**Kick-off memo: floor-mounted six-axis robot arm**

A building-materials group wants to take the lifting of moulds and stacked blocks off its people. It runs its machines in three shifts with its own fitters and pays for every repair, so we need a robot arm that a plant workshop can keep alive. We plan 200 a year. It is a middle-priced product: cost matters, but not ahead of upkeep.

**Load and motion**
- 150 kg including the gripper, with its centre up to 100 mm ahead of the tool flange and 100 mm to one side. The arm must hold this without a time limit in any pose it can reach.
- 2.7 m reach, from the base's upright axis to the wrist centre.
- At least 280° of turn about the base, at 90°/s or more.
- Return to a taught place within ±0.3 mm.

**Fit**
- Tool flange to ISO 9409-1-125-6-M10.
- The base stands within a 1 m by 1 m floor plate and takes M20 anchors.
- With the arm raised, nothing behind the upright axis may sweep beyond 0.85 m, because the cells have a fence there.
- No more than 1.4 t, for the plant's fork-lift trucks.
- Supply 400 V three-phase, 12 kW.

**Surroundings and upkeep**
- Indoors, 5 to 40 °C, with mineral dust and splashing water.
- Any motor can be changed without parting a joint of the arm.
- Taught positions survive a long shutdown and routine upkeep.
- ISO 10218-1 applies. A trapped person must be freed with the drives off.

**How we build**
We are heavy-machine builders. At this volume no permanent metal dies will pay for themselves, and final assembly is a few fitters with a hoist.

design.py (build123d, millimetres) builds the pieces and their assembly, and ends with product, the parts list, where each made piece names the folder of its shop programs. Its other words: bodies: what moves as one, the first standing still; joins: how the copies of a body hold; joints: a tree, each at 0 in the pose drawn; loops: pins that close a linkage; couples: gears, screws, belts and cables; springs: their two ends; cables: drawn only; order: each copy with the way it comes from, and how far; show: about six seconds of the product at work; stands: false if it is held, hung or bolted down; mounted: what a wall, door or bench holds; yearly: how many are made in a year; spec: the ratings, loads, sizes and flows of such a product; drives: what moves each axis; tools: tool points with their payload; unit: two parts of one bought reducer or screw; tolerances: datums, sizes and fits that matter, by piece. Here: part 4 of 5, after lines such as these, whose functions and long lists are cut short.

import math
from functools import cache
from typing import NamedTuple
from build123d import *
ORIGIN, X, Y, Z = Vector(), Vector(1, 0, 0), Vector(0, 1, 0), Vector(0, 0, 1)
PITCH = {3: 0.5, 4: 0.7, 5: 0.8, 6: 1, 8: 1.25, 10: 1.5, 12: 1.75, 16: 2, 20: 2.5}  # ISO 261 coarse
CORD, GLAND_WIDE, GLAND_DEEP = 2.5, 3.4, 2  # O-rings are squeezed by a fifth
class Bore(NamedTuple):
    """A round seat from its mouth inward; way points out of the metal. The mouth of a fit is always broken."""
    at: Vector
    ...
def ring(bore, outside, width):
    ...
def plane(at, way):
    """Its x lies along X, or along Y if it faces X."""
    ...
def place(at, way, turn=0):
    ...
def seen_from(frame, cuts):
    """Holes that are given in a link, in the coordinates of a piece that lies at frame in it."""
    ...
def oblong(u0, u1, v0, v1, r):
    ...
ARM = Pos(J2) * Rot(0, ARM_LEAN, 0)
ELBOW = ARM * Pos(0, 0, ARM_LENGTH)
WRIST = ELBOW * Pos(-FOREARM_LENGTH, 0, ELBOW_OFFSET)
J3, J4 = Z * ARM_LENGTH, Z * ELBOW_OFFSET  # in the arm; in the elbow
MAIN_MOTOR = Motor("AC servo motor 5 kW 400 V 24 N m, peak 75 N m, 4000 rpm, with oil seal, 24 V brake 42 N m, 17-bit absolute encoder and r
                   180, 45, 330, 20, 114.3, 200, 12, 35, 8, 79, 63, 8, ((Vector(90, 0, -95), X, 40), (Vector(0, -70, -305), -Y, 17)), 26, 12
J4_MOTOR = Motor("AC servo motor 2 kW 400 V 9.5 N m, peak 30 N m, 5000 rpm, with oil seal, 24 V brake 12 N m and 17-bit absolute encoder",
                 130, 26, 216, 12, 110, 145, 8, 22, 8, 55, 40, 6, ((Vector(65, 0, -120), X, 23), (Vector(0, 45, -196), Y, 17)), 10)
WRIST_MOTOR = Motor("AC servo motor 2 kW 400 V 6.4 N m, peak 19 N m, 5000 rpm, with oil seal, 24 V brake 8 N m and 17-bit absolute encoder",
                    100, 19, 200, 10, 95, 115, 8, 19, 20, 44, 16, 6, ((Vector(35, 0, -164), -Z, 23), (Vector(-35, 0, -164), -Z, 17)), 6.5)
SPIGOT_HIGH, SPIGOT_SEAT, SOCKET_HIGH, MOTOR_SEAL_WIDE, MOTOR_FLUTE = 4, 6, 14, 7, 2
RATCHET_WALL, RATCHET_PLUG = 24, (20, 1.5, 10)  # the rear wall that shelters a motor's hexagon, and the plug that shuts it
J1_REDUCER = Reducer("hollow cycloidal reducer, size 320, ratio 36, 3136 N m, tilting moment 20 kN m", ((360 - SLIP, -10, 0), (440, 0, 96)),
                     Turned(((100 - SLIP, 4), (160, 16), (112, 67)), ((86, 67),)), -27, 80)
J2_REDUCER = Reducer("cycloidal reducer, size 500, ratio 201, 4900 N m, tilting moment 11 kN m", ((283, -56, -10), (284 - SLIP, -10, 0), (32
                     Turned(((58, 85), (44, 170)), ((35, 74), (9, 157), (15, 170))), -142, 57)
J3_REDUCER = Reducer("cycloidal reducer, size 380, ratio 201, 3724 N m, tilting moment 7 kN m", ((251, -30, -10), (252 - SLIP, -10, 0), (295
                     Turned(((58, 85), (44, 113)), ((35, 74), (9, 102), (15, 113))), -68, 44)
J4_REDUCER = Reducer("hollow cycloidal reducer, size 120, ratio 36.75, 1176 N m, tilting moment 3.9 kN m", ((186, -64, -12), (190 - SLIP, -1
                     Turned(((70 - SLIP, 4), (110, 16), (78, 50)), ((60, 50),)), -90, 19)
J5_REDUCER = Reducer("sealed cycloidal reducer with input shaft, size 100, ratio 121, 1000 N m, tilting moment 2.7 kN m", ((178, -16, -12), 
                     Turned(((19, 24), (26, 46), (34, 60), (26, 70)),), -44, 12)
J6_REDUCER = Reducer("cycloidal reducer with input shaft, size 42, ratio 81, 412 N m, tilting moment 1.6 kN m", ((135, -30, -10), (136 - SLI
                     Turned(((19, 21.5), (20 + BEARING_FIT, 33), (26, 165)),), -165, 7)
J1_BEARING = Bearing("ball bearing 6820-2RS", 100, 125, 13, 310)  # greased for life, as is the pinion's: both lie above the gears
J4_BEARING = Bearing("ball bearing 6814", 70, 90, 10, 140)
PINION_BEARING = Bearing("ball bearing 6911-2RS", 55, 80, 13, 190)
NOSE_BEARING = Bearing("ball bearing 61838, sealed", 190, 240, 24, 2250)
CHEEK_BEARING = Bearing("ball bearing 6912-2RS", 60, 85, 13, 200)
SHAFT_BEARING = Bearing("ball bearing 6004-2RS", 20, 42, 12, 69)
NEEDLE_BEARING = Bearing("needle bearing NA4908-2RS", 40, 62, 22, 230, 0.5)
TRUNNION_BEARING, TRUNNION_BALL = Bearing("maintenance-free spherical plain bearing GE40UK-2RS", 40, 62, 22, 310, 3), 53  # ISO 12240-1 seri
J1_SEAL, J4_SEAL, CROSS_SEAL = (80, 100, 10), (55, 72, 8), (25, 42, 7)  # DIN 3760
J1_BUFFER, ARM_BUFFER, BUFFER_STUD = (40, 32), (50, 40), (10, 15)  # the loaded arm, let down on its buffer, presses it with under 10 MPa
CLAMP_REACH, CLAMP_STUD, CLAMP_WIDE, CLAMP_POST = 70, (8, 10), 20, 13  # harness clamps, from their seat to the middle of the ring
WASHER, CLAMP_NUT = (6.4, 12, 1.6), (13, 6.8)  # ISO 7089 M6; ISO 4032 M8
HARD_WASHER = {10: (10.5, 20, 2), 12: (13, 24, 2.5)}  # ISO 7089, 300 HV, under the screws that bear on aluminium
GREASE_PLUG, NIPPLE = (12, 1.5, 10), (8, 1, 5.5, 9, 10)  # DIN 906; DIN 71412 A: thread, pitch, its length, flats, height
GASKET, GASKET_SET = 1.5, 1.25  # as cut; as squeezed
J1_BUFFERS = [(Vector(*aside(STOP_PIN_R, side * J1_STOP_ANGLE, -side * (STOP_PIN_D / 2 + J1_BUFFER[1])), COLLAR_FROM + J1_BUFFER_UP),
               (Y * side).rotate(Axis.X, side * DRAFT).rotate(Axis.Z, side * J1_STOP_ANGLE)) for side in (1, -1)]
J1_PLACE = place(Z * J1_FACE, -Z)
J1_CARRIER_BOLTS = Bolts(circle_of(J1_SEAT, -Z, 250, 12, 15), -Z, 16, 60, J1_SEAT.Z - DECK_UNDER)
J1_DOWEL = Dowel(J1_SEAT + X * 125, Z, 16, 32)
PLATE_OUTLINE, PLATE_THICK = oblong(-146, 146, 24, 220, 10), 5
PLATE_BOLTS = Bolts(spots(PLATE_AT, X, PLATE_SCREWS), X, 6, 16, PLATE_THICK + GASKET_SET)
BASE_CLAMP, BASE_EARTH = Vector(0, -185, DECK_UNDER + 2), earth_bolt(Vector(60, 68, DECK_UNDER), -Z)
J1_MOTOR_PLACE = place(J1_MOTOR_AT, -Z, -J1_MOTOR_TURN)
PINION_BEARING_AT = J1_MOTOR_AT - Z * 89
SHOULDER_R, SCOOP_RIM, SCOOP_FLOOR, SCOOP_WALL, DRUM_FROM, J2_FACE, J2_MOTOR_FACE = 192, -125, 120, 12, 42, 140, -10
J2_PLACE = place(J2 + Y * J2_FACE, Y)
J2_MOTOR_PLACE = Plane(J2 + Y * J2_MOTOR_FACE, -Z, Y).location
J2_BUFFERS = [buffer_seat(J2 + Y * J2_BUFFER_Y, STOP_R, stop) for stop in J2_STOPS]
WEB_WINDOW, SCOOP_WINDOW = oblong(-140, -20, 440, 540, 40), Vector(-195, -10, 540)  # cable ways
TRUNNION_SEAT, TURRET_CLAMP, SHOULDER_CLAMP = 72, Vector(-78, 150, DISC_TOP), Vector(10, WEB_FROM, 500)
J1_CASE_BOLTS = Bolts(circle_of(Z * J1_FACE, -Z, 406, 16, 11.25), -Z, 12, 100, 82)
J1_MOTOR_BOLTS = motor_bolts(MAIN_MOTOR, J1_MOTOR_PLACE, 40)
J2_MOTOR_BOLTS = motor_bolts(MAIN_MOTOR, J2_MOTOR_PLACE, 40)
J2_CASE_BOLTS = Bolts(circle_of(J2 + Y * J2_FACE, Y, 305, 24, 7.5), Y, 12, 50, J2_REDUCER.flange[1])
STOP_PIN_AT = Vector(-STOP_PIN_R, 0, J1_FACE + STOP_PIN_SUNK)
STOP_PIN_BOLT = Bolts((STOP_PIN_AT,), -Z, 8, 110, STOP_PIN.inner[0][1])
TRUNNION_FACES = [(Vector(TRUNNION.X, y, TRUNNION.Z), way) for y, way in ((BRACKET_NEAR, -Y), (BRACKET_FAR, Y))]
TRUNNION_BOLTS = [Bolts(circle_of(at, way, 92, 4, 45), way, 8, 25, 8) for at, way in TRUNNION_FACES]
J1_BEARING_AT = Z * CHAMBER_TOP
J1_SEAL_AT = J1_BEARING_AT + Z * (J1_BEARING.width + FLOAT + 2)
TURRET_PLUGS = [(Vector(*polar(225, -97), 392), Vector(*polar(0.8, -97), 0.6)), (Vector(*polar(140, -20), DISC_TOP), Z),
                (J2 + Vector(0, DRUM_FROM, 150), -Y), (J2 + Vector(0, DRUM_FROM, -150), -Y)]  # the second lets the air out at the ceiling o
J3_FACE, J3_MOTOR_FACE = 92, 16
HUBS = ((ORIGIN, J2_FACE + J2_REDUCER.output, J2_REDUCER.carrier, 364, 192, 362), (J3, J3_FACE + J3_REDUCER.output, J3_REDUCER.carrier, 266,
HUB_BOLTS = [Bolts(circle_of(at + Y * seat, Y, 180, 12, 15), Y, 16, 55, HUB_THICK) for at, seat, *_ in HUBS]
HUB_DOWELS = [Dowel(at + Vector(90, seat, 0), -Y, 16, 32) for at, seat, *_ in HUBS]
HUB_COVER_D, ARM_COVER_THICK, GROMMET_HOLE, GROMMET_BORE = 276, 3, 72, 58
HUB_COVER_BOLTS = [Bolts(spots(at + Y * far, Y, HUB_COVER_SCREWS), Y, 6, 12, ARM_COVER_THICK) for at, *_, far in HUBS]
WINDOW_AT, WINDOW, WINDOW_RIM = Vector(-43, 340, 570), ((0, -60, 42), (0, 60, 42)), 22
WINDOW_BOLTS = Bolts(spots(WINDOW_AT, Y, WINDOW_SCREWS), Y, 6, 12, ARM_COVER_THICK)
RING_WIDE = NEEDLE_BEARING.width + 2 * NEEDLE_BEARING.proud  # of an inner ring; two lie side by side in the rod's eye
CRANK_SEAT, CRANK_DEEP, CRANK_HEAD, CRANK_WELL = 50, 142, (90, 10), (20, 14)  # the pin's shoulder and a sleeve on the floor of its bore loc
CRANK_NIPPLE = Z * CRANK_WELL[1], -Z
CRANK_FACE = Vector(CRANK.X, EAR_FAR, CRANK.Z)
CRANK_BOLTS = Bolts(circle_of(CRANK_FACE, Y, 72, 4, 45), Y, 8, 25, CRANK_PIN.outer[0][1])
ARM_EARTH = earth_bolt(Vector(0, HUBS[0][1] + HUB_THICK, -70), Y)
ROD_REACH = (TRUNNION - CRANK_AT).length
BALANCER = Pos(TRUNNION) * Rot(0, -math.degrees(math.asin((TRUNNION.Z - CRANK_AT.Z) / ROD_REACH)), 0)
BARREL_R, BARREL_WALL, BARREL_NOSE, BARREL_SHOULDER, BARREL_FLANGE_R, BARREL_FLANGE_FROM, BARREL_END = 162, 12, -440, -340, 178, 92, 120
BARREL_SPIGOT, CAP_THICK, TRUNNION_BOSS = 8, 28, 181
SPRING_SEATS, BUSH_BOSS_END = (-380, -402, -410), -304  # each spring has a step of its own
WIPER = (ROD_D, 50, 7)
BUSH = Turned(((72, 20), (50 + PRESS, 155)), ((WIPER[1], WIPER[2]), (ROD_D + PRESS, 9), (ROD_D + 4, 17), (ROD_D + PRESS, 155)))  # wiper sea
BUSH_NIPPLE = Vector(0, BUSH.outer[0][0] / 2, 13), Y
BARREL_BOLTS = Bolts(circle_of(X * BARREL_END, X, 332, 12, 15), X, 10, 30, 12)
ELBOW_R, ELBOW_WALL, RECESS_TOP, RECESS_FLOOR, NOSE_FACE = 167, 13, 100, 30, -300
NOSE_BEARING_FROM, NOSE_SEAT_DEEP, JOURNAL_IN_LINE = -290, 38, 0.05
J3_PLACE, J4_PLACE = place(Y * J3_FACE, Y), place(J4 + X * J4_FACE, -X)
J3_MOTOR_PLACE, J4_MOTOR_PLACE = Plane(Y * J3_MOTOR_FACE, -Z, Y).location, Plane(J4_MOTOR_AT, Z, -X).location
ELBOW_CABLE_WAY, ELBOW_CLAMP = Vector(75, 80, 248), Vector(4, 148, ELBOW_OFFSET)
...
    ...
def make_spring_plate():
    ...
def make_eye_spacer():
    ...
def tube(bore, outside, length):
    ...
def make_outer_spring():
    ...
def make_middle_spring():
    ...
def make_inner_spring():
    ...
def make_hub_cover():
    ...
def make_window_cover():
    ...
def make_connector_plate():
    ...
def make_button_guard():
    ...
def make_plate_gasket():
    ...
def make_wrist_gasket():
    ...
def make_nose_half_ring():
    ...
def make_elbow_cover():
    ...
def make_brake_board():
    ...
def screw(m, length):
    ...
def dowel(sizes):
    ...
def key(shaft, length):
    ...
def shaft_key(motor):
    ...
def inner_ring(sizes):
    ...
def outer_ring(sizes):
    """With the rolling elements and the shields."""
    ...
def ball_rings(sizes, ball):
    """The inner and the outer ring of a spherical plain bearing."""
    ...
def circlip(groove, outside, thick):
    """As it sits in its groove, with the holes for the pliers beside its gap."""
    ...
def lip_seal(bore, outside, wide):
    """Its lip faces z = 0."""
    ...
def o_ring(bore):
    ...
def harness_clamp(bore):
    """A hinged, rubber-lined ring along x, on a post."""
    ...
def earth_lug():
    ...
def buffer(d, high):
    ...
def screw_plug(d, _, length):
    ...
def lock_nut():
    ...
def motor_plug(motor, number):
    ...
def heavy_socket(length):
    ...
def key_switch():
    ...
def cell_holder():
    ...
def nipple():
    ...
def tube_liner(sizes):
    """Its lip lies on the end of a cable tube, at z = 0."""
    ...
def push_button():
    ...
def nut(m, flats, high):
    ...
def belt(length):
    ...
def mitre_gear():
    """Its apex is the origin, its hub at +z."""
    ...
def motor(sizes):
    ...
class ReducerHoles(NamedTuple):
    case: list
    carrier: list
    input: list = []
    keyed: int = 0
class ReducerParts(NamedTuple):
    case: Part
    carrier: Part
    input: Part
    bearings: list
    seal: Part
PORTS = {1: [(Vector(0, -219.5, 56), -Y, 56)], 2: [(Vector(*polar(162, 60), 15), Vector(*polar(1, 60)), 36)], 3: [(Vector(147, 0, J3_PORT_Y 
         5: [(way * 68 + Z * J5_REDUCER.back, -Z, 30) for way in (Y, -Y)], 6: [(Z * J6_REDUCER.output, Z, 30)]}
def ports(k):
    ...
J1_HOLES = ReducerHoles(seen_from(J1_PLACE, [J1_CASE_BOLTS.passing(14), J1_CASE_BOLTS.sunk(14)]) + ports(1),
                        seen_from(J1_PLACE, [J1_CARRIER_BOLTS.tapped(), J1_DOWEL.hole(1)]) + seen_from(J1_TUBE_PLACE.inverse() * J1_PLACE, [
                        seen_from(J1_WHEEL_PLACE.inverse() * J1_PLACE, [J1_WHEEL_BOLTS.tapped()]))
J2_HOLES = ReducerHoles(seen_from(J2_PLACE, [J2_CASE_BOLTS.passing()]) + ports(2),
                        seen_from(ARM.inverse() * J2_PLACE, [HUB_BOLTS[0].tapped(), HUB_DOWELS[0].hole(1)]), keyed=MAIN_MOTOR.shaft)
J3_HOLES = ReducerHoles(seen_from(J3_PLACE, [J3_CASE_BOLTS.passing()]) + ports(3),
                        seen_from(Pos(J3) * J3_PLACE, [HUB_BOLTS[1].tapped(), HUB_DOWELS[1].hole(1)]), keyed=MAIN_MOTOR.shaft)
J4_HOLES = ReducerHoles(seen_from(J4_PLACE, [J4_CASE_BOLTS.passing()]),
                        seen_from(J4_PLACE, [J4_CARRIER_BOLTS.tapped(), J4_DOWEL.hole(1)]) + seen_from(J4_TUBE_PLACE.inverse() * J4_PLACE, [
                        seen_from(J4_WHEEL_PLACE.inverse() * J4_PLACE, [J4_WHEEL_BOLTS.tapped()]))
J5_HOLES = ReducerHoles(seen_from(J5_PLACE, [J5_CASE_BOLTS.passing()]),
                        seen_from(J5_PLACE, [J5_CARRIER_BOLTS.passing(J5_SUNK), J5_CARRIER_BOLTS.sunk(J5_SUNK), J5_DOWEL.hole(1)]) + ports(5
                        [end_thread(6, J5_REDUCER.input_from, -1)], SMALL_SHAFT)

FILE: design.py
J6_HOLES = ReducerHoles(seen_from(J6_PLACE, [J6_CASE_BOLTS.passing()]),
                        seen_from(FLANGE_PLACE.inverse() * J6_PLACE, [FLANGE_BOLTS.tapped(), FLANGE_DOWEL.hole(1)]) + ports(6), [end_thread(6, J6_REDUCER.input_from, -1)], SMALL_SHAFT)


def reducer(sizes, holes, gland=True):
    """The carrier turns in the case on two angular contact bearings, behind an oil seal."""
    r, wide = sizes.carrier / 2, round(sizes.carrier / 24)
    start, end, top = sizes.case[0][1], sizes.case[-1][2], sizes.carrier / 2 + 4
    levels = [Pos(0, 0, z) for z in (max(start, sizes.back) + 14, end - 2 * wide - 2)]
    race = lambda play: revolved([(r - 4 - play, -play), (top, -play), (top, wide + play), (r - 4 - play, wide + play)])
    seal = revolved([(r - 0.6, end - wide), (top - 1, end - wide), (top - 1, end - 1), (r - 0.6, end - 1)])
    with BuildPart() as case:
        revolve(half_section(sizes.shell, start), Axis.Z)
        add([*(level * race(0) for level in levels), seal], mode=Mode.SUBTRACT)
        if gland:
            bore, z = sizes.gland
            revolve(sketch(oblong(bore / 2, bore / 2 + GLAND_DEEP + 1, z - GLAND_WIDE / 2, z + GLAND_WIDE / 2, 0), Plane.XZ), Axis.Z, mode=Mode.SUBTRACT)
        machine(holes.case)
    with BuildPart() as carrier:
        revolve(half_section(sizes.hub, sizes.back), Axis.Z)
        add([level * race(0.03) for level in levels], mode=Mode.SUBTRACT)
        for (d, to), (_, begin) in zip(sizes.input.outer, ((0, 0), *sizes.input.outer)):
            if sizes.input_from + to > sizes.back:
                add(rod(Z * (sizes.input_from + begin - 0.1), Z, d + 0.06, to - begin + 0.2), mode=Mode.SUBTRACT)
        machine(holes.carrier)
    with BuildPart() as shaft:
        revolve(half_section(sizes.input, sizes.input_from), Axis.Z)
        if holes.keyed == SMALL_SHAFT:
            add(keyseat(SMALL_SHAFT, sizes.input_from, WRIST_MOTOR.key_length, -1), mode=Mode.SUBTRACT)
        elif holes.keyed:
            add(keyway(holes.keyed, sizes.input_from, sizes.input_from + sizes.input.inner[0][1]), mode=Mode.SUBTRACT)
        machine(holes.input)
    bearing = race(0)
    return ReducerParts(case.part, carrier.part, shaft.part, [level * bearing for level in levels], seal)


# ---- Assembly

FLOOR = Location()
ON_J1_ROTOR, ON_J4_ROTOR = J1_ROTOR_PLACE, ELBOW * J4_ROTOR_PLACE
MAIN_MOTORS, MAIN_ROTORS = (J1_MOTOR_PLACE, J2_MOTOR_PLACE, ELBOW * J3_MOTOR_PLACE), (ON_J1_ROTOR, J2_PLACE * Pos(0, 0, J2_MOTOR_FACE - J2_FACE), ELBOW * J3_PLACE * Pos(0, 0, J3_MOTOR_FACE - J3_FACE))
RATCHET_ENDS = [frame * place(Z * -MAIN_MOTOR.length, -Z) for frame in MAIN_MOTORS]
WRIST_MOTORS = [WRIST * frame for frame in WRIST_MOTOR_PLACES]
WRIST_STATORS = [frame * MOTOR_TURN for frame in WRIST_MOTORS]
MOTOR_PULLEYS, DRIVEN_PULLEYS = ([WRIST * frame for frame in frames] for frames in (MOTOR_PULLEY_PLACES, DRIVEN_PULLEY_PLACES))
MITRES = [WRIST * frame for frame in MITRE_PLACES]
ON_PULLEY, BELT_UP = Pos(0, 0, PULLEY_WIDE - 1.5), Pos(0, 0, (PULLEY_WIDE + 2 - BELT_WIDE) / 2)
ON_ROD = lambda x: BALANCER * place(X * x, X)
NUT_PLACES = [ON_ROD(x) for x in (EYE_REACH - ROD_REACH, SPRING_PLATE_FROM + SPRING_PLATE.inner[0][1])]
TRUNNION_BEARINGS = [BALANCER * place(way * TRUNNION_BOSS, -way) for way in (-Y, Y)]
EYE_BEARINGS = [EYE_PLACE * Pos(0, 0, k * RING_WIDE) for k in range(2)]
BUSH_PLACE = ON_ROD(BARREL_NOSE - BUSH.outer[0][1])
NIPPLES = [BUSH_PLACE * place(*BUSH_NIPPLE), ARM * CRANK_PIN_PLACE * place(*CRANK_NIPPLE)]
SHAFT_BEARINGS = [*(WRIST * SLEEVE_PLACE * Pos(0, 0, z) for z in (0, SHAFT_BEARING.width + BEARING_SPACER.length)), WRIST * place(J6_BEARING_AT, Z)]
CHEEK_BEARING_PLACE = WRIST * SLEEVE_PLACE * Pos(0, 0, SLEEVE.outer[-3][1])
HUB_COVERS = [ARM * place(at + Y * far, Y) for at, *_, far in HUBS]

GREASE_PLUGS = [frame * place(*spot) for frame, plugs in ((FLOOR, TURRET_PLUGS), (ELBOW, ELBOW_PLUGS), (WRIST, TILT_PLUGS)) for spot in plugs]
REDUCERS = {1: J1_PLACE, 2: J2_PLACE, 3: ELBOW * J3_PLACE, 4: ELBOW * J4_PLACE, 5: WRIST * J5_PLACE, 6: WRIST * J6_PLACE}
REDUCER_PLUGS = [(k, REDUCERS[k] * place(at, way)) for k in PORTS for at, way, _ in PORTS[k]]
ARM_BUFFERS = [frame * place(*spot) for frame, buffers in ((FLOOR, J2_BUFFERS), (ELBOW, J3_BUFFERS)) for spot in buffers]
CLAMPS = {"Base clamp": (Plane(BASE_CLAMP, Y, -Z).location, 50), "Turret clamp": (Plane(TURRET_CLAMP, Y, Z).location, 38), "Shoulder clamp": (Plane(SHOULDER_CLAMP, Z, -Y).location, 32),
          "Arm clamp": (ARM * Plane(WINDOW_AT, Z, -Y).location, 38), "Elbow clamp": (ELBOW * Plane(ELBOW_CLAMP, X, Y).location, 38),
          "Forearm clamp": (ELBOW * TUBE_PLACE * Plane(TUBE_CLAMP, Z, Y).location, 27)}  # place and bore
CABLE_BUSHES = [place(SCOOP_WINDOW + X * (CABLE_BUSH.length / 2 + 0.5), -X), ELBOW * place(ELBOW_CABLE_WAY + Y * 24, Y)]
EARTH_LUGS = [Plane(BASE_EARTH.spots[0], X, -Z).location, ARM * Plane(ARM_EARTH.spots[0], Z, Y).location]
under_heads = lambda bolts, frame, washer: [at * Pos(0, 0, -washer[2]) for at in bolts.places(frame)]
TENSION_WASHERS = [frame for bolts in MOTOR_PLATE_BOLTS for frame in under_heads(bolts, WRIST, WASHER)]
CARRIER_WASHERS, FORK_WASHERS = under_heads(J4_CARRIER_BOLTS, ELBOW, HARD_WASHER[12]), [frame for bolts in FORK_BOLTS for frame in under_heads(bolts, WRIST, HARD_WASHER[10])]
under_spigot = lambda sizes, frames: (math.floor(sizes.spigot - 2 * CORD), [frame * Pos(0, 0, (SPIGOT_HIGH + SPIGOT_SEAT) / 2) for frame in frames])
O_RINGS = {  # bore and places
    **{f"J{k} case O-ring": (sizes.gland[0], [REDUCERS[k] * Pos(0, 0, sizes.gland[1])]) for k, sizes in ((1, J1_REDUCER), (2, J2_REDUCER), (3, J3_REDUCER), (4, J4_REDUCER), (6, J6_REDUCER))},
    **{f"{name} O-ring": (bore - 2 * GLAND_DEEP, [frame * Pos(0, 0, z)]) for name, bore, frame, z in (
        ("J1 tube", J1_SEAL[0], J1_TUBE_PLACE, TUBE_GLAND), ("J4 tube", J4_SEAL[0], ELBOW * J4_TUBE_PLACE, TUBE_GLAND),
        ("Sleeve", SLEEVE_SEAT, WRIST * SLEEVE_PLACE, SLEEVE_GLAND), ("Tilt cover", TILT_OPENING, WRIST * TILT_COVER_PLACE, TILT_COVER_GLAND))},
    "Main motor O-ring": under_spigot(MAIN_MOTOR, MAIN_MOTORS), "J4 motor O-ring": under_spigot(J4_MOTOR, [ELBOW * J4_MOTOR_PLACE]),
}

SCREWS = {  # each with its patterns and the frames that these are given in
    "J1 carrier screw": [(J1_CARRIER_BOLTS, FLOOR)], "J1 case screw": [(J1_CASE_BOLTS, FLOOR)], "J1 tube screw": [(J1_TUBE_BOLTS, J1_TUBE_PLACE)],
    "J1 gear screw": [(J1_WHEEL_BOLTS, J1_WHEEL_PLACE)], "J1 pinion screw": [(J1_PINION_BOLT, ON_J1_ROTOR)], "J1 motor screw": [(J1_MOTOR_BOLTS, FLOOR)],
    "Stop pin screw": [(STOP_PIN_BOLT, FLOOR)], "Plate screw": [(PLATE_BOLTS, FLOOR)], "Socket screw": [(SOCKET_BOLTS, PLATE_PLACE)], "Board screw": [(BOARD_BOLTS, BOARD_PLACE)],
    "Guard screw": [(GUARD_BOLTS, PLATE_PLACE)], "J2 input screw": [(J2_INPUT_BOLT, MAIN_ROTORS[1])], "J3 input screw": [(J3_INPUT_BOLT, MAIN_ROTORS[2])],
    "J2 case screw": [(J2_CASE_BOLTS, FLOOR)], "J2 motor screw": [(J2_MOTOR_BOLTS, FLOOR)], "J2 hub screw": [(HUB_BOLTS[0], ARM)], "J3 hub screw": [(HUB_BOLTS[1], ARM)],
    "Arm cover screw": [(bolts, ARM) for bolts in (*HUB_COVER_BOLTS, WINDOW_BOLTS)], "Crank pin screw": [(CRANK_BOLTS, ARM)],
    "Near trunnion screw": [(TRUNNION_BOLTS[0], FLOOR)], "Far trunnion screw": [(TRUNNION_BOLTS[1], FLOOR)], "Balancer cap screw": [(BARREL_BOLTS, BALANCER)],
    "J3 case screw": [(J3_CASE_BOLTS, ELBOW)], "J3 motor screw": [(J3_MOTOR_BOLTS, ELBOW)], "J4 case screw": [(J4_CASE_BOLTS, ELBOW)], "J4 carrier screw": [(J4_CARRIER_BOLTS, ELBOW)],
    "J4 tube screw": [(J4_TUBE_BOLTS, ELBOW * J4_TUBE_PLACE)], "J4 gear screw": [(J4_WHEEL_BOLTS, ELBOW * J4_WHEEL_PLACE)], "J4 pinion screw": [(J4_PINION_BOLT, ON_J4_ROTOR)],
    "J4 motor screw": [(J4_MOTOR_BOLTS, ELBOW)], "Nose ring screw": [(NOSE_BOLTS, ELBOW)], "Elbow cover screw": [(bolts, ELBOW) for bolts in TOP_BOLTS],
    "Fork screw": [(bolts, WRIST) for bolts in FORK_BOLTS], "J5 case screw": [(J5_CASE_BOLTS, WRIST)], "J5 carrier screw": [(J5_CARRIER_BOLTS, WRIST)], "J6 case screw": [(J6_CASE_BOLTS, WRIST)],
    "Sleeve screw": [(SLEEVE_BOLTS, WRIST)], "Cheek carrier screw": [(CARRIER_BOLTS, WRIST)], "Tilt cover screw": [(TILT_COVER_BOLTS, WRIST)], "Flange screw": [(FLANGE_BOLTS, WRIST * FLANGE_PLACE)],
    "J5 motor screw": [(WRIST_MOTOR_BOLTS, WRIST_MOTORS[0])], "J6 motor screw": [(WRIST_MOTOR_BOLTS, WRIST_MOTORS[1])],
    "J5 tension screw": [(MOTOR_PLATE_BOLTS[0], WRIST)], "J6 tension screw": [(MOTOR_PLATE_BOLTS[1], WRIST)],
    "Pulley screw": [(PULLEY_BOLT, frame) for frame in MOTOR_PULLEYS + DRIVEN_PULLEYS], "Mitre screw": [(MITRE_BOLT, frame) for frame in MITRES],
    "Blue cover screw": [(COVER_BOLTS[0], WRIST)], "Far cover screw": [(COVER_BOLTS[1], WRIST)], "Earth screw": [(BASE_EARTH, FLOOR), (ARM_EARTH, ARM)],
}


def screws(name):
    return [at * screw(bolts.m, bolts.length) for bolts, frame in SCREWS[name] for at in bolts.places(frame)]


def o_rings(name):
    bore, frames = O_RINGS[name]
    return [frame * o_ring(bore) for frame in frames]


def clamp(name):
    frame, bore = CLAMPS[name]
    return frame * harness_clamp(bore)


if __name__ == "__main__":
    main_motor, j4_motor, wrist_motor = motor(MAIN_MOTOR), motor(J4_MOTOR), motor(WRIST_MOTOR)
    j1, j2, j3 = reducer(J1_REDUCER, J1_HOLES), reducer(J2_REDUCER, J2_HOLES), reducer(J3_REDUCER, J3_HOLES)
    j4, j5, j6 = reducer(J4_REDUCER, J4_HOLES), reducer(J5_REDUCER, J5_HOLES, gland=False), reducer(J6_REDUCER, J6_HOLES)
    hub_cover, wrist_cover, wrist_gasket, nose_half_ring = make_hub_cover(), make_wrist_cover(), make_wrist_gasket(), make_nose_half_ring()
    trunnion_pin, trunnion_cap, motor_plate = make_trunnion_pin(), make_trunnion_cap(), make_motor_plate()
    motor_pulley, driven_pulley, motor_pulley_flange, driven_pulley_flange = make_motor_pulley(), make_driven_pulley(), make_motor_pulley_flange(), make_driven_pulley_flange()
    grommet, standoff, mitre_washer, small_key = turned(GROMMET), tube(3, *STANDOFF), tube(*MITRE_WASHER), key(SMALL_SHAFT, WRIST_MOTOR.key_length)
    (trunnion_ball, trunnion_race), cable_bush, washer = ball_rings(TRUNNION_BEARING, TRUNNION_BALL), turned(CABLE_BUSH), tube(*WASHER)
    carrier_washer, fork_washer, mitre_shim = tube(*HARD_WASHER[12]), tube(*HARD_WASHER[10]), tube(*MITRE_SHIM)
    assembly = Compound(children=[
        FLOOR * make_base(),  # Base-1
        *[place(*spot) * buffer(*J1_BUFFER) for spot in J1_BUFFERS],  # J1 buffer
        PLATE_PLACE * Pos(0, 0, -GASKET_SET) * make_plate_gasket(),  # Plate gasket-1
        PLATE_PLACE * make_connector_plate(),  # Connector plate-1
        PLATE_PLACE * Pos(*SOCKETS[0][:2], PLATE_THICK) * heavy_socket(SOCKETS[0][2]),  # Power socket-1
        PLATE_PLACE * Pos(*SOCKETS[1][:2], PLATE_THICK) * heavy_socket(SOCKETS[1][2]),  # Signal socket-1
        *[PLATE_PLACE * Pos(u, v, PLATE_THICK) * push_button() for u, v in BUTTONS],  # Brake release button
        *[PLATE_PLACE * Pos(u, v, -BUTTON_NUT[1]) * nut(BUTTON_THREAD[0], *BUTTON_NUT) for u, v in BUTTONS],  # Button nut
        PLATE_PLACE * Pos(0, 0, PLATE_THICK) * make_button_guard(),  # Button guard-1
        PLATE_PLACE * Pos(*KEY_AT, PLATE_THICK) * key_switch(),  # Release key switch-1
        PLATE_PLACE * Pos(*KEY_AT, -KEY_NUT[1]) * nut(KEY_THREAD[0], *KEY_NUT),  # Key switch nut-1
        HOLDER_PLACE * cell_holder(),  # Cell holder-1
        PLATE_PLACE * Pos(*HOLDER_AT, -HOLDER_NUT[1]) * nut(HOLDER_THREAD[0], *HOLDER_NUT),  # Cell holder nut-1
        HOLDER_PLACE * Pos(0, 0, HOLDER.inner[0][1]) * turned(ring(0, *CELL)),  # Encoder cell-1
        HOLDER_PLACE * Pos(0, 0, HOLDER.inner[1][1]) * turned(HOLDER_CAP),  # Cell holder cap-1
        *[BOARD_PLACE * Pos(u, v, -STANDOFF[1]) * standoff for u, v in BOARD_HOLES],  # Standoff
        BOARD_PLACE * make_brake_board(),  # Brake and battery board-1
        J1_PLACE * j1.case,  # J1 reducer case-1
        J1_PLACE * j1.carrier,  # J1 reducer carrier-1
        J1_PLACE * j1.input,  # J1 reducer input-1
        *[J1_PLACE * bearing for bearing in j1.bearings],  # J1 main bearing
        J1_PLACE * j1.seal,  # J1 output seal-1
        J1_TUBE_PLACE * make_j1_cable_tube(),  # J1 cable tube-1
        J1_TUBE_PLACE * Pos(0, 0, J1_TUBE.length) * tube_liner(J1_TUBE),  # J1 tube bush-1
        J1_WHEEL_PLACE * make_j1_centre_gear(),  # J1 centre gear-1
        place(J1_BEARING_AT, Z) * inner_ring(J1_BEARING),  # J1 gear bearing inner ring-1
        place(J1_BEARING_AT, Z) * outer_ring(J1_BEARING),  # J1 gear bearing outer ring-1
        place(J1_SEAL_AT, Z) * lip_seal(*J1_SEAL),  # J1 tube seal-1
        ON_J1_ROTOR * Pos(0, 0, MAIN_MOTOR.shoulder) * make_j1_pinion(),  # J1 pinion-1
        place(PINION_BEARING_AT, -Z) * inner_ring(PINION_BEARING),  # Pinion bearing inner ring-1
        place(PINION_BEARING_AT, -Z) * outer_ring(PINION_BEARING),  # Pinion bearing outer ring-1
        FLOOR * make_turret(),  # Turret-1
        place(STOP_PIN_AT, -Z) * make_stop_pin(),  # Stop pin-1
        *[frame * main_motor.housing for frame in MAIN_MOTORS],  # Main motor housing
        *[frame * main_motor.stator for frame in MAIN_MOTORS],  # Main motor stator
        *[frame * main_motor.brake for frame in MAIN_MOTORS],  # Main motor brake
        *[frame * main_motor.encoder for frame in MAIN_MOTORS],  # Main motor encoder
        *[frame * main_motor.seal for frame in MAIN_MOTORS],  # Main motor seal
        *[frame * main_motor.rotor for frame in MAIN_ROTORS],  # Main motor rotor
        *[frame * shaft_key(MAIN_MOTOR) for frame in MAIN_ROTORS],  # Main motor key
        *[frame * motor_plug(MAIN_MOTOR, 0) for frame in MAIN_MOTORS],  # Main power plug
        *[frame * screw_plug(*RATCHET_PLUG) for frame in RATCHET_ENDS],  # Ratchet plug
        J2_PLACE * j2.case,  # J2 reducer case-1
        J2_PLACE * j2.carrier,  # J2 reducer carrier-1
        J2_PLACE * j2.input,  # J2 reducer input-1
        *[J2_PLACE * bearing for bearing in j2.bearings],  # J2 main bearing
        J2_PLACE * j2.seal,  # J2 output seal-1
        ARM * make_lower_arm(),  # Lower arm-1
        *[frame * dowel(sizes) for frame, sizes in ((FLOOR, J1_DOWEL), (ARM, HUB_DOWELS[0]), (ARM, HUB_DOWELS[1]))],  # Hub dowel
        *[frame * hub_cover for frame in HUB_COVERS],  # Hub cover
        *[frame * Pos(0, 0, -GROMMET.outer[0][1]) * grommet for frame in HUB_COVERS],  # Grommet
        ARM * place(WINDOW_AT, Y) * make_window_cover(),  # Arm window cover-1
        ARM * CRANK_PIN_PLACE * make_crank_pin(),  # Crank pin-1
        ARM * place(CRANK_FACE - Y * CRANK_DEEP, Y) * make_eye_spacer(),  # Eye spacer-1
        BALANCER * make_balancer_barrel(),  # Balancer barrel-1
        ON_ROD(BARREL_END) * make_balancer_cap(),  # Balancer cap-1
        ON_ROD(BARREL_END + CAP_THICK) * screw_plug(*JACK_PLUG),  # Balancer plug-1
        BUSH_PLACE * make_guide_bush(),  # Guide bush-1
        BUSH_PLACE * lip_seal(*WIPER),  # Rod wiper-1
        *[frame * nipple() for frame in NIPPLES],  # Grease nipple
        ON_ROD(SPRING_SEATS[0]) * make_outer_spring(),  # Outer spring-1
        ON_ROD(SPRING_SEATS[1]) * make_middle_spring(),  # Middle spring-1
        ON_ROD(SPRING_SEATS[2]) * make_inner_spring(),  # Inner spring-1
        ON_ROD(ROD_FROM) * make_balancer_rod(),  # Balancer rod-1
        ON_ROD(SPRING_PLATE_FROM) * make_spring_plate(),  # Spring plate-1
        *[frame * lock_nut() for frame in NUT_PLACES],  # Rod nut
        EYE_PLACE * make_rod_eye(),  # Rod eye-1
        *[frame * inner_ring(NEEDLE_BEARING) for frame in EYE_BEARINGS],  # Pivot bearing inner ring
        *[frame * outer_ring(NEEDLE_BEARING) for frame in EYE_BEARINGS],  # Pivot bearing outer ring
        *[frame * trunnion_ball for frame in TRUNNION_BEARINGS],  # Trunnion bearing inner ring
        *[frame * trunnion_race for frame in TRUNNION_BEARINGS],  # Trunnion bearing outer ring
        *[frame * trunnion_pin for frame in TRUNNION_PIN_PLACES],  # Trunnion pin
        *[place(*face) * trunnion_cap for face in TRUNNION_FACES],  # Trunnion cap
        ELBOW * make_elbow_housing(),  # Elbow housing-1
        ELBOW * J3_PLACE * j3.case,  # J3 reducer case-1
        ELBOW * J3_PLACE * j3.carrier,  # J3 reducer carrier-1
        ELBOW * J3_PLACE * j3.input,  # J3 reducer input-1
        *[ELBOW * J3_PLACE * bearing for bearing in j3.bearings],  # J3 main bearing
        ELBOW * J3_PLACE * j3.seal,  # J3 output seal-1
        ELBOW * J4_PLACE * j4.case,  # J4 reducer case-1
        ELBOW * J4_PLACE * j4.carrier,  # J4 reducer carrier-1
        ELBOW * J4_PLACE * j4.input,  # J4 reducer input-1
        *[ELBOW * J4_PLACE * bearing for bearing in j4.bearings],  # J4 main bearing
        ELBOW * J4_PLACE * j4.seal,  # J4 output seal-1
        ELBOW * J4_TUBE_PLACE * make_j4_cable_tube(),  # J4 cable tube-1
        ELBOW * J4_TUBE_PLACE * Pos(0, 0, J4_TUBE.length) * tube_liner(J4_TUBE),  # J4 tube bush-1
        ELBOW * J4_WHEEL_PLACE * make_j4_centre_gear(),  # J4 centre gear-1
        ELBOW * place(J4_BEARING_AT, X) * inner_ring(J4_BEARING),  # J4 gear bearing inner ring-1
        ELBOW * place(J4_BEARING_AT, X) * outer_ring(J4_BEARING),  # J4 gear bearing outer ring-1
        ELBOW * place(J4_SEAL_AT, X) * lip_seal(*J4_SEAL),  # J4 tube seal-1
        ON_J4_ROTOR * Pos(0, 0, J4_MOTOR.shoulder) * make_j4_pinion(),  # J4 pinion-1
        ELBOW * J4_MOTOR_PLACE * j4_motor.housing,  # J4 motor housing-1
        ELBOW * J4_MOTOR_PLACE * j4_motor.stator,  # J4 motor stator-1
        ELBOW * J4_MOTOR_PLACE * j4_motor.brake,  # J4 motor brake-1
        ELBOW * J4_MOTOR_PLACE * j4_motor.encoder,  # J4 motor encoder-1
        ELBOW * J4_MOTOR_PLACE * j4_motor.seal,  # J4 motor seal-1
        ON_J4_ROTOR * j4_motor.rotor,  # J4 motor rotor-1
        ON_J4_ROTOR * shaft_key(J4_MOTOR),  # J4 motor key-1

        ELBOW * Pos(J4) * make_elbow_cover(),  # Elbow cover-1
        *[ELBOW * place(J4 + X * NOSE_FACE, -X, turn) * nose_half_ring for turn in (0, 180)],  # Nose half ring
        *[frame * buffer(*ARM_BUFFER) for frame in ARM_BUFFERS],  # Arm buffer
        ELBOW * TUBE_PLACE * make_forearm_tube(),  # Forearm tube-1
        ELBOW * place(J4 + X * NOSE_BEARING_FROM, X) * inner_ring(NOSE_BEARING),  # Nose bearing inner ring-1
        ELBOW * place(J4 + X * NOSE_BEARING_FROM, X) * outer_ring(NOSE_BEARING),  # Nose bearing outer ring-1
        ELBOW * TUBE_PLACE * Pos(0, 0, CIRCLIP_TO - CIRCLIP[2]) * circlip(*CIRCLIP),  # Nose circlip-1
        *[frame * dowel(sizes) for frame, sizes in ((ELBOW, J4_DOWEL), (WRIST, FORK_DOWEL))],  # Forearm dowel
        WRIST * make_wrist_fork(),  # Wrist fork-1
        *[WRIST * frame * wrist_gasket for frame in GASKET_PLACES],  # Wrist gasket
        WRIST * COVER_PLACES[0] * wrist_cover,  # Blue wrist cover-1
        WRIST * COVER_PLACES[1] * wrist_cover,  # Far wrist cover-1
        *[frame * motor_plate for frame in WRIST_MOTORS],  # Motor plate
        *[frame * wrist_motor.housing for frame in WRIST_STATORS],  # Wrist motor housing
        *[frame * wrist_motor.stator for frame in WRIST_STATORS],  # Wrist motor stator
        *[frame * wrist_motor.brake for frame in WRIST_STATORS],  # Wrist motor brake
        *[frame * wrist_motor.encoder for frame in WRIST_STATORS],  # Wrist motor encoder
        *[frame * wrist_motor.seal for frame in WRIST_STATORS],  # Wrist motor seal
        *[frame * wrist_motor.rotor for frame in WRIST_MOTORS],  # Wrist motor rotor
        *[ELBOW * J4_MOTOR_PLACE * motor_plug(J4_MOTOR, 0), *(frame * motor_plug(WRIST_MOTOR, 0) for frame in WRIST_STATORS)],  # Wrist power plug
        *[*(frame * motor_plug(MAIN_MOTOR, 1) for frame in MAIN_MOTORS), ELBOW * J4_MOTOR_PLACE * motor_plug(J4_MOTOR, 1), *(frame * motor_plug(WRIST_MOTOR, 1) for frame in WRIST_STATORS)],  # Encoder plug
        *[frame * motor_pulley for frame in MOTOR_PULLEYS],  # Motor pulley
        *[frame * ON_PULLEY * motor_pulley_flange for frame in MOTOR_PULLEYS],  # Motor pulley flange
        *[frame * driven_pulley for frame in DRIVEN_PULLEYS],  # Driven pulley
        *[frame * ON_PULLEY * driven_pulley_flange for frame in DRIVEN_PULLEYS],  # Driven pulley flange
        *[frame * key_place(SMALL_SHAFT, PULLEY_BOLT.spots[0].Z) * small_key for frame in MOTOR_PULLEYS + DRIVEN_PULLEYS],  # Pulley key
        DRIVEN_PULLEYS[0] * BELT_UP * belt(J5_BELT),  # J5 belt-1
        DRIVEN_PULLEYS[1] * BELT_UP * belt(J6_BELT),  # J6 belt-1
        WRIST * J5_PLACE * j5.case,  # J5 reducer case-1
        WRIST * J5_PLACE * j5.carrier,  # J5 reducer carrier-1
        WRIST * J5_PLACE * j5.input,  # J5 reducer input-1
        *[WRIST * J5_PLACE * bearing for bearing in j5.bearings],  # J5 main bearing
        WRIST * J5_PLACE * j5.seal,  # J5 output seal-1
        WRIST * make_tilting_housing(),  # Tilting housing-1
        WRIST * dowel(J5_DOWEL),  # J5 dowel-1
        WRIST * TILT_COVER_PLACE * make_tilt_cover(),  # Tilt cover-1
        WRIST * SLEEVE_PLACE * make_trunnion_sleeve(),  # Trunnion sleeve-1
        WRIST * CARRIER_PLACE * make_cheek_carrier(),  # Cheek carrier-1
        CHEEK_BEARING_PLACE * inner_ring(CHEEK_BEARING),  # Cheek bearing inner ring-1
        CHEEK_BEARING_PLACE * outer_ring(CHEEK_BEARING),  # Cheek bearing outer ring-1
        WRIST * CROSS_SHAFT_PLACE * make_cross_shaft(),  # Cross shaft-1
        SHAFT_BEARINGS[0] * Pos(0, 0, SHAFT_BEARING.width) * make_bearing_spacer(),  # Bearing spacer-1
        WRIST * SLEEVE_PLACE * Pos(0, 0, SLEEVE.length - CROSS_SEAL[2]) * lip_seal(*CROSS_SEAL),  # Cross shaft seal-1
        *[frame * inner_ring(SHAFT_BEARING) for frame in SHAFT_BEARINGS],  # Shaft bearing inner ring
        *[frame * outer_ring(SHAFT_BEARING) for frame in SHAFT_BEARINGS],  # Shaft bearing outer ring
        *[frame * mitre_gear() for frame in MITRES],  # Mitre gear
        *[frame * Pos(0, 0, MITRE_BACK) * mitre_shim for frame in MITRES],  # Mitre shim
        *[frame * key_place(SMALL_SHAFT, MITRE_BOLT.spots[0].Z, -1) * small_key for frame in MITRES],  # Mitre key
        *[frame * Pos(0, 0, MITRE_FRONT - MITRE_WASHER[2]) * mitre_washer for frame in MITRES],  # Mitre washer
        WRIST * J6_PLACE * j6.case,  # J6 reducer case-1
        WRIST * J6_PLACE * j6.carrier,  # J6 reducer carrier-1
        WRIST * J6_PLACE * Rot(0, 0, 180 / MITRE.teeth) * j6.input,  # J6 reducer input-1
        *[WRIST * J6_PLACE * bearing for bearing in j6.bearings],  # J6 main bearing
        WRIST * J6_PLACE * j6.seal,  # J6 output seal-1
        WRIST * FLANGE_PLACE * make_tool_flange(),  # Tool flange-1
        WRIST * FLANGE_PLACE * dowel(FLANGE_DOWEL),  # Flange dowel-1
        *[frame * screw_plug(*GREASE_PLUG) for frame in GREASE_PLUGS],  # Grease plug
        *[frame * screw_plug(*GREASE_PLUG) for _, frame in REDUCER_PLUGS],  # Reducer plug
        *o_rings("J1 case O-ring"),  # J1 case O-ring
        *o_rings("J2 case O-ring"),  # J2 case O-ring
        *o_rings("J3 case O-ring"),  # J3 case O-ring
        *o_rings("J4 case O-ring"),  # J4 case O-ring
        *o_rings("J6 case O-ring"),  # J6 case O-ring
        *o_rings("J1 tube O-ring"),  # J1 tube O-ring
        *o_rings("J4 tube O-ring"),  # J4 tube O-ring
        *o_rings("Sleeve O-ring"),  # Sleeve O-ring
        *o_rings("Tilt cover O-ring"),  # Tilt cover O-ring
        *o_rings("Main motor O-ring"),  # Main motor O-ring
        *o_rings("J4 motor O-ring"),  # J4 motor O-ring
        clamp("Base clamp"),  # Base clamp-1
        clamp("Turret clamp"),  # Turret clamp-1
        clamp("Shoulder clamp"),  # Shoulder clamp-1
        clamp("Arm clamp"),  # Arm clamp-1
        clamp("Elbow clamp"),  # Elbow clamp-1
        clamp("Forearm clamp"),  # Forearm clamp-1
        ARM * place(WINDOW_AT + Y * ARM_COVER_THICK, Y) * nut(CLAMP_STUD[0], *CLAMP_NUT),  # Clamp nut-1
        *[frame * cable_bush for frame in CABLE_BUSHES],  # Cable bush
        *[frame * earth_lug() for frame in EARTH_LUGS],  # Earth lug
        *[frame * washer for frame in TENSION_WASHERS],  # Tension washer
        *[frame * carrier_washer for frame in CARRIER_WASHERS],  # J4 carrier washer
        *[frame * fork_washer for frame in FORK_WASHERS],  # Fork washer
        *screws("J1 carrier screw"),  # J1 carrier screw
        *screws("J1 case screw"),  # J1 case screw
        *screws("J1 tube screw"),  # J1 tube screw
        *screws("J1 gear screw"),  # J1 gear screw
        *screws("J1 pinion screw"),  # J1 pinion screw
        *screws("J1 motor screw"),  # J1 motor screw
        *screws("Stop pin screw"),  # Stop pin screw
        *screws("Plate screw"),  # Plate screw
        *screws("Socket screw"),  # Socket screw
        *screws("Board screw"),  # Board screw
        *screws("Guard screw"),  # Guard screw
        *screws("J2 input screw"),  # J2 input screw
        *screws("J3 input screw"),  # J3 input screw
        *screws("J2 case screw"),  # J2 case screw
        *screws("J2 motor screw"),  # J2 motor screw
        *screws("J2 hub screw"),  # J2 hub screw
        *screws("J3 hub screw"),  # J3 hub screw
        *screws("Arm cover screw"),  # Arm cover screw
        *screws("Crank pin screw"),  # Crank pin screw
        *screws("Near trunnion screw"),  # Near trunnion screw
        *screws("Far trunnion screw"),  # Far trunnion screw
        *screws("Balancer cap screw"),  # Balancer cap screw
        *screws("J3 case screw"),  # J3 case screw
        *screws("J3 motor screw"),  # J3 motor screw
        *screws("J4 case screw"),  # J4 case screw
        *screws("J4 carrier screw"),  # J4 carrier screw
        *screws("J4 tube screw"),  # J4 tube screw
        *screws("J4 gear screw"),  # J4 gear screw
        *screws("J4 pinion screw"),  # J4 pinion screw
        *screws("J4 motor screw"),  # J4 motor screw
        *screws("Nose ring screw"),  # Nose ring screw
        *screws("Elbow cover screw"),  # Elbow cover screw
        *screws("Fork screw"),  # Fork screw
        *screws("J5 case screw"),  # J5 case screw
        *screws("J5 carrier screw"),  # J5 carrier screw
        *screws("J6 case screw"),  # J6 case screw
        *screws("Sleeve screw"),  # Sleeve screw
        *screws("Cheek carrier screw"),  # Cheek carrier screw
        *screws("Tilt cover screw"),  # Tilt cover screw
        *screws("Flange screw"),  # Flange screw
        *screws("J5 motor screw"),  # J5 motor screw
        *screws("J6 motor screw"),  # J6 motor screw
        *screws("J5 tension screw"),  # J5 tension screw
        *screws("J6 tension screw"),  # J6 tension screw
        *screws("Pulley screw"),  # Pulley screw
        *screws("Mitre screw"),  # Mitre screw
        *screws("Blue cover screw"),  # Blue cover screw
        *screws("Far cover screw"),  # Far cover screw
        *screws("Earth screw"),  # Earth screw
    ])

# ---- Product

COPIES = {name: sum(len(bolts.spots) for bolts, _ in patterns) for name, patterns in SCREWS.items()} | {f"J{k} main bearing": 2 for k in range(1, 7)} | {
    "J1 buffer": 2, "Brake release button": len(BUTTONS), "Button nut": len(BUTTONS), "Standoff": 4, "Hub cover": 2, "Grommet": 2, "Trunnion pin": 2, "Trunnion cap": 2,
    "Nose half ring": 2, "Wrist gasket": 2, "Motor plate": 2, "Tension washer": len(TENSION_WASHERS), "J4 carrier washer": len(CARRIER_WASHERS), "Fork washer": len(FORK_WASHERS)}


def of(*names):
    """The copies: a name without a number stands for all of its kind."""
    return [copy for name in names for copy in ([name] if name.rpartition("-")[2].isdigit() else [f"{name}-{k + 1}" for k in range(COPIES.get(name, 1))])]


def numbered(name, *numbers):
    return [f"{name}-{k}" for k in numbers]


def fixed_parts(kind, k=1):
    return [f"{kind} motor {part}-{k}" for part in ("housing", "stator", "brake", "encoder", "seal")]


def case_parts(k):
    return of(f"J{k} reducer case", f"J{k} main bearing", f"J{k} output seal")


def reducer_parts(k):
    return case_parts(k) + of(f"J{k} reducer carrier", f"J{k} reducer input")


def reducer_plugs(k):
    return [f"Reducer plug-{number + 1}" for number, (axis, _) in enumerate(REDUCER_PLUGS) if axis == k]


def rings(name, k=1):
    return [f"{name} bearing inner ring-{k}", f"{name} bearing outer ring-{k}"]


def point(frame, at=ORIGIN):
    return list((frame * Pos(at)).position)


def toward(frame, way):
    return list((frame * Pos(way.normalized())).position - frame.position)


def made(folder, material, finish, **more):
    return {"folder": folder, "material": material, "finish": finish, **more}


def bought(name, finish, material, grams, **more):
    return {"bought": name, "finish": finish, "material": material, "grams": round(grams), **more}


def motor_pieces(kind, sizes):
    sockets = [thread(True, d, PLUG_PITCH[d], 0, SOCKET_HIGH, way, at) for at, way, d in sizes.sockets]
    if sizes.hexagon:
        sockets.append(thread(False, *RATCHET_PLUG[:2], -sizes.length, RATCHET_WALL - sizes.length))
    share = lambda finish, material, part, **more: bought(sizes.name, finish, material, sizes.kg * 1000 * part, **more)
    return {f"{kind} motor housing": share(BLACK, "aluminium", 0.27, threads=sockets), f"{kind} motor stator": share("copper", "steel", 0.38), f"{kind} motor brake": share("blackened steel", "steel", 0.12),
            f"{kind} motor encoder": share("green plastic", "plastic", 0.009), f"{kind} motor seal": share("black rubber", "rubber FKM", 0.001),
            f"{kind} motor rotor": share("steel", "steel", 0.22, threads=threads([end_thread(sizes.end_screw, sizes.shaft_length, 1)]))}


def reducer_pieces(k, sizes, holes, finish):
    share = lambda finish, material, part, cuts=(): bought(sizes.name, finish, material, sizes.kg * 1000 * part, **({"threads": threads(cuts)} if threads(cuts) else {}))
    shaft = sizes.input.volume * 7.5e-6 / sizes.kg
    case = (0.983 - shaft) * sizes.shell.volume / (sizes.shell.volume + sizes.hub.volume)  # the unit's mass is shared by volume
    return {f"J{k} reducer case": share(finish, "steel", case, holes.case), f"J{k} reducer carrier": share("steel", "steel", 0.983 - shaft - case, holes.carrier),
            f"J{k} reducer input": share("steel", "steel", shaft, holes.input),
            f"J{k} main bearing": share("steel", "steel", 0.008), f"J{k} output seal": share("black rubber", "rubber FKM", 0.001)}


def bearing_pieces(name, sizes):
    return {f"{name} bearing {side} ring": bought(sizes.name, "steel", "bearing steel 100Cr6", sizes.grams * part) for side, part in (("inner", 0.35), ("outer", 0.65))}


def plug_piece(name, d, grams):
    return bought(name, BLACK, "zinc", grams, threads=[thread(False, d, PLUG_PITCH[d], 0, SOCKET_HIGH)])


def hinge(name, on, moves, frame, at, way, **more):
    return {"name": name, "type": "hinge", "on": on, "moves": moves, "at": point(frame, at), "axis": toward(frame, way), **more}


def put(names, way=None, travel=0, frame=FLOOR):
    return {"put": [copy for name in names for copy in ([name] if name[0] == "@" else of(name))], **({"from": toward(frame, way), "travel": travel} if way else {})}


def drive_in(name):
    """One step for each way that the screws of a name go in."""
    steps, done = {}, 0
    for bolts, frame in SCREWS[name]:
        way = tuple(round(v, 6) for v in toward(frame, bolts.way))
        steps.setdefault(way, {"put": [], "from": list(way), "travel": bolts.length + 2 * bolts.m})["put"] += numbered(name, *range(done + 1, done + 1 + len(bolts.spots)))
        done += len(bolts.spots)
    return list(steps.values())


def by_path(copy, frame, *moves):
    """moves: way and distance, from its place outward."""
    return {"put": [copy], "path": [[v * far for v in toward(frame, way)] for way, far in moves]}


def slip_on(copy, frame, travel, way=Z):
    return put([copy], way, travel, frame)


def group(name, *steps):
    return {"group": name, "steps": [step for some in steps for step in (some if isinstance(some, list) else [some])]}


def plugged(frame, sizes, power, encoder, travel=SOCKET_HIGH + 2):
    return [slip_on(copy, frame, travel, way) for copy, (_, way, _) in zip((power, encoder), sizes.sockets)]


def main_drive(k, *more):
    return group(f"J{k} motor", put(fixed_parts("Main", k) + [f"Main motor rotor-{k}"]), slip_on(f"Main motor key-{k}", MAIN_ROTORS[k - 1], 10, X),
                 screwed_home("Ratchet plug", RATCHET_ENDS, (k,)), *more)


def input_on(k):
    return [slip_on(f"J{k} reducer input-1", MAIN_ROTORS[k - 1], 80), *drive_in(f"J{k} input screw")]


def pulley_on(k, kind, number, frame):
    return [slip_on(f"Pulley key-{k}", frame, 8, X), slip_on(f"{kind} pulley-{number}", frame, PULLEY_WIDE + 2)]


def pulley_shut(k, kind, number, frame):
    return [slip_on(f"{kind} pulley flange-{number}", frame, 8), slip_on(f"Pulley screw-{k}", frame, 20)]


def mitre_on(k):
    return [slip_on(f"Mitre gear-{k}", MITRES[k - 1], 24, -Z), slip_on(f"Mitre washer-{k}", MITRES[k - 1], 6, -Z), slip_on(f"Mitre screw-{k}", MITRES[k - 1], 20, -Z)]


def wrist_drive(k):
    frame = WRIST_MOTORS[k - 1]
    return group(f"J{k + 4} motor", put(fixed_parts("Wrist", k) + [f"Wrist motor rotor-{k}"]), slip_on(f"Motor plate-{k}", frame, 60), drive_in(f"J{k + 4} motor screw"),
                 pulley_on(k, "Motor", k, frame))


def motored(k):
    frame = WRIST_MOTORS[k - 1]
    return [slip_on(f"@J{k + 4} motor", frame, 260), put(numbered("Tension washer", *range(4 * k - 3, 4 * k + 1)), Z, 6, frame), *drive_in(f"J{k + 4} tension screw")]


def belted(k):
    motor_end, driven_end = MOTOR_PULLEYS[k - 1], DRIVEN_PULLEYS[k - 1]
    return [*pulley_on(k + 2, "Driven", k, driven_end), slip_on(f"J{k + 4} belt-1", driven_end, 30), *pulley_shut(k, "Motor", k, motor_end), *pulley_shut(k + 2, "Driven", k, driven_end)]


def screwed_home(name, frames, numbers, travel=18):
    return [slip_on(f"{name}-{k}", frames[k - 1], travel) for k in numbers]


def ported(k):
    return [slip_on(f"Reducer plug-{number + 1}", frame, 18) for number, (axis, frame) in enumerate(REDUCER_PLUGS) if axis == k]


def sealed(k):
    """A reducer with its grease plugs and the O-ring on its pilot. The input gears of J2 and J3 go in with their motors."""
    return [put(reducer_parts(k)[:-1] if k in (2, 3) else reducer_parts(k)), *ported(k), slip_on(f"J{k} case O-ring-1", O_RINGS[f"J{k} case O-ring"][1][0], 200, -Z)]


def ringed(name, piece, way, travel):
    return group(piece, put([piece]), slip_on(f"{name} O-ring-1", O_RINGS[f"{name} O-ring"][1][0], travel, way))


def in_seat(copy, frame):
    return slip_on(copy, frame, 12, -Z)


def earthed(k):
    return [slip_on(f"{part}-{k}", EARTH_LUGS[k - 1], 14) for part in ("Earth lug", "Earth screw")]


def toleranced(cuts, position, on_floor, pilot=None):
    """Seats are H7, and hold their places so closely that gears mesh and shafts line up. The datums are a pilot and the face that its mate bears on: its floor or its mouth.
    Unless one is given, the pilot is the largest seat."""
    seats = [cut for cut in cuts if isinstance(cut, Bore) and cut.fit]
    pilot = pilot or max(seats, key=lambda cut: cut.d)
    on_pilot = lambda r, depth: list(plane(pilot.at, pilot.way).from_local_coords((0, r, -depth)))
    return {"general": "ISO 2768-mK", "datums": [on_pilot(pilot.d / 2 - 6, pilot.depth) if on_floor else on_pilot(pilot.d / 2 + 6, 0), on_pilot(pilot.d / 2, pilot.depth / 2)],
            "features": [{"at": list(cut.at - cut.way * min(cut.depth / 2, 5)), "d": cut.d, "size": "H7", **({} if cut is pilot else {"position": position})} for cut in seats]}


WHITE, BLACK, BLUE, IRON, ALLOY = "#f2f2f0 paint", "#1c1c1e paint", "#0c5cb8 paint", "ductile iron", "aluminium A356"
PLUG_PITCH = {40: 1.5, 23: 1, 17: 1}
HOLDER_NAME = "sealed panel holder for one AA cell, with screw cap and contact spring"
ROD_THREADS = [thread(True, *ROD_THREAD, 0, ROD.outer[0][1]), thread(True, *ROD_THREAD, ROD.outer[3][1], ROD.length)]
BUFFER_THREAD = [thread(True, BUFFER_STUD[0], PITCH[BUFFER_STUD[0]], 0, -BUFFER_STUD[1])]

PIECES = {
    "Base": made("base", IRON, WHITE), "Turret": made("turret", IRON, WHITE), "Lower arm": made("lower_arm", IRON, WHITE), "Elbow housing": made("elbow_housing", IRON, WHITE),
    "Forearm tube": made("forearm_tube", ALLOY, WHITE), "Wrist fork": made("wrist_fork", ALLOY, WHITE), "Tilting housing": made("tilting_housing", IRON, WHITE),
    "Blue wrist cover": made("wrist_cover", ALLOY, BLUE), "Far wrist cover": made("wrist_cover", ALLOY, WHITE),
    "Balancer barrel": made("balancer_barrel", IRON, WHITE), "Balancer cap": made("balancer_cap", IRON, WHITE),
    "Balancer rod": made("balancer_rod", "alloy steel 42CrMo4", "chrome", threads=ROD_THREADS), "Rod eye": made("rod_eye", "steel C45", "blackened steel", threads=threads(EYE_CUTS)),
    "Spring plate": made("spring_plate", "steel C45", "blackened steel", threads=[thread(False, *ROD_THREAD, 0, SPRING_PLATE.inner[0][1])]), "Guide bush": made("guide_bush", "phosphor bronze", "bronze"),
    "Outer spring": made("outer_spring", "spring steel", "blackened steel"), "Middle spring": made("middle_spring", "spring steel", "blackened steel"),
    "Inner spring": made("inner_spring", "spring steel", "blackened steel"),
    "Crank pin": made("crank_pin", "alloy steel 42CrMo4", "blackened steel"), "Trunnion pin": made("trunnion_pin", "alloy steel 42CrMo4", "blackened steel"),
    "Trunnion cap": made("trunnion_cap", "aluminium 6061-T6", WHITE), "Eye spacer": made("eye_spacer", "phosphor bronze", "bronze"),
    "Stop pin": made("stop_pin", "steel C45", "blackened steel"),
    **{f"J{k} {name}": made(f"j{k}_{name.replace(' ', '_')}", "case-hardening steel 16MnCr5", "steel") for k in (1, 4) for name in ("pinion", "centre gear")},
    **{name: made(name.lower().replace(" ", "_"), "steel C45", "blackened steel") for name in (
        "Motor pulley", "Driven pulley", "Motor pulley flange", "Driven pulley flange", "Trunnion sleeve", "Cheek carrier", "Bearing spacer", "J1 cable tube", "J4 cable tube")},
    "Cross shaft": made("cross_shaft", "alloy steel 42CrMo4", "steel"), "Motor plate": made("motor_plate", "mild steel S235", "blackened steel"),
    "Tilt cover": made("tilt_cover", "aluminium 6061-T6", WHITE), "Tool flange": made("tool_flange", "steel C45", "blackened steel"),
    "Hub cover": made("hub_cover", "mild steel S235", WHITE), "Arm window cover": made("window_cover", "mild steel S235", WHITE),
    "Connector plate": made("connector_plate", "mild steel S235", WHITE), "Nose half ring": made("nose_half_ring", "aluminium 5052-H32", WHITE),
    "Elbow cover": made("elbow_cover", "aluminium 5052-H32", WHITE), "Button guard": made("button_guard", "mild steel S235", WHITE),
    **{f"{name} gasket": made(f"{name.lower()}_gasket", "rubber NBR", "#d8d8d6 rubber") for name in ("Plate", "Wrist")},
    "Brake and battery board": made("brake_board", "FR4", "green"),
    **motor_pieces("Main", MAIN_MOTOR), **motor_pieces("J4", J4_MOTOR), **motor_pieces("Wrist", WRIST_MOTOR),
    **reducer_pieces(1, J1_REDUCER, J1_HOLES, "#dcdcda paint"), **reducer_pieces(2, J2_REDUCER, J2_HOLES, "#55565a paint"), **reducer_pieces(3, J3_REDUCER, J3_HOLES, "#dcdcda paint"),
    **reducer_pieces(4, J4_REDUCER, J4_HOLES, "steel"), **reducer_pieces(5, J5_REDUCER, J5_HOLES, "steel"), **reducer_pieces(6, J6_REDUCER, J6_HOLES, "#dcdcda paint"),
    **bearing_pieces("J1 gear", J1_BEARING), **bearing_pieces("J4 gear", J4_BEARING), **bearing_pieces("Cheek", CHEEK_BEARING),
    **bearing_pieces("Shaft", SHAFT_BEARING), **bearing_pieces("Pivot", NEEDLE_BEARING), **bearing_pieces("Pinion", PINION_BEARING), **bearing_pieces("Nose", NOSE_BEARING),
    **bearing_pieces("Trunnion", TRUNNION_BEARING),
    **{name: bought("shaft seal DIN 3760 A {}x{}x{}".format(*sizes), "black rubber", "rubber NBR", grams)
       for name, sizes, grams in (("J1 tube seal", J1_SEAL, 45), ("J4 tube seal", J4_SEAL, 22), ("Cross shaft seal", CROSS_SEAL, 9))},
    "Nose circlip": bought(f"retaining ring DIN 471 {NOSE_BEARING.bore}x{CIRCLIP[2]}", "blackened steel", "spring steel", 210),
    "Rod wiper": bought("rod wiper {}x{}x{}".format(*WIPER), "black rubber", "rubber NBR", 8),
    "Grease nipple": bought(f"grease nipple DIN 71412 A M{NIPPLE[0]}x{NIPPLE[1]}", "zinc steel", "steel", 4, threads=[thread(True, *NIPPLE[:2], 0, -NIPPLE[2])]),
    **{f"J{k} tube bush": bought(f"push-in cable bush for a {sizes.inner[0][0]} mm tube", "black rubber", "rubber NBR", grams) for k, sizes, grams in ((1, J1_TUBE, 36), (4, J4_TUBE, 25))},
    **{f"J{k} belt": bought(f"toothed belt HTD {length}-8M-{BELT_WIDE}", "black rubber", "rubber CR", length / 9, flexible=True) for k, length in ((5, J5_BELT), (6, J6_BELT))},
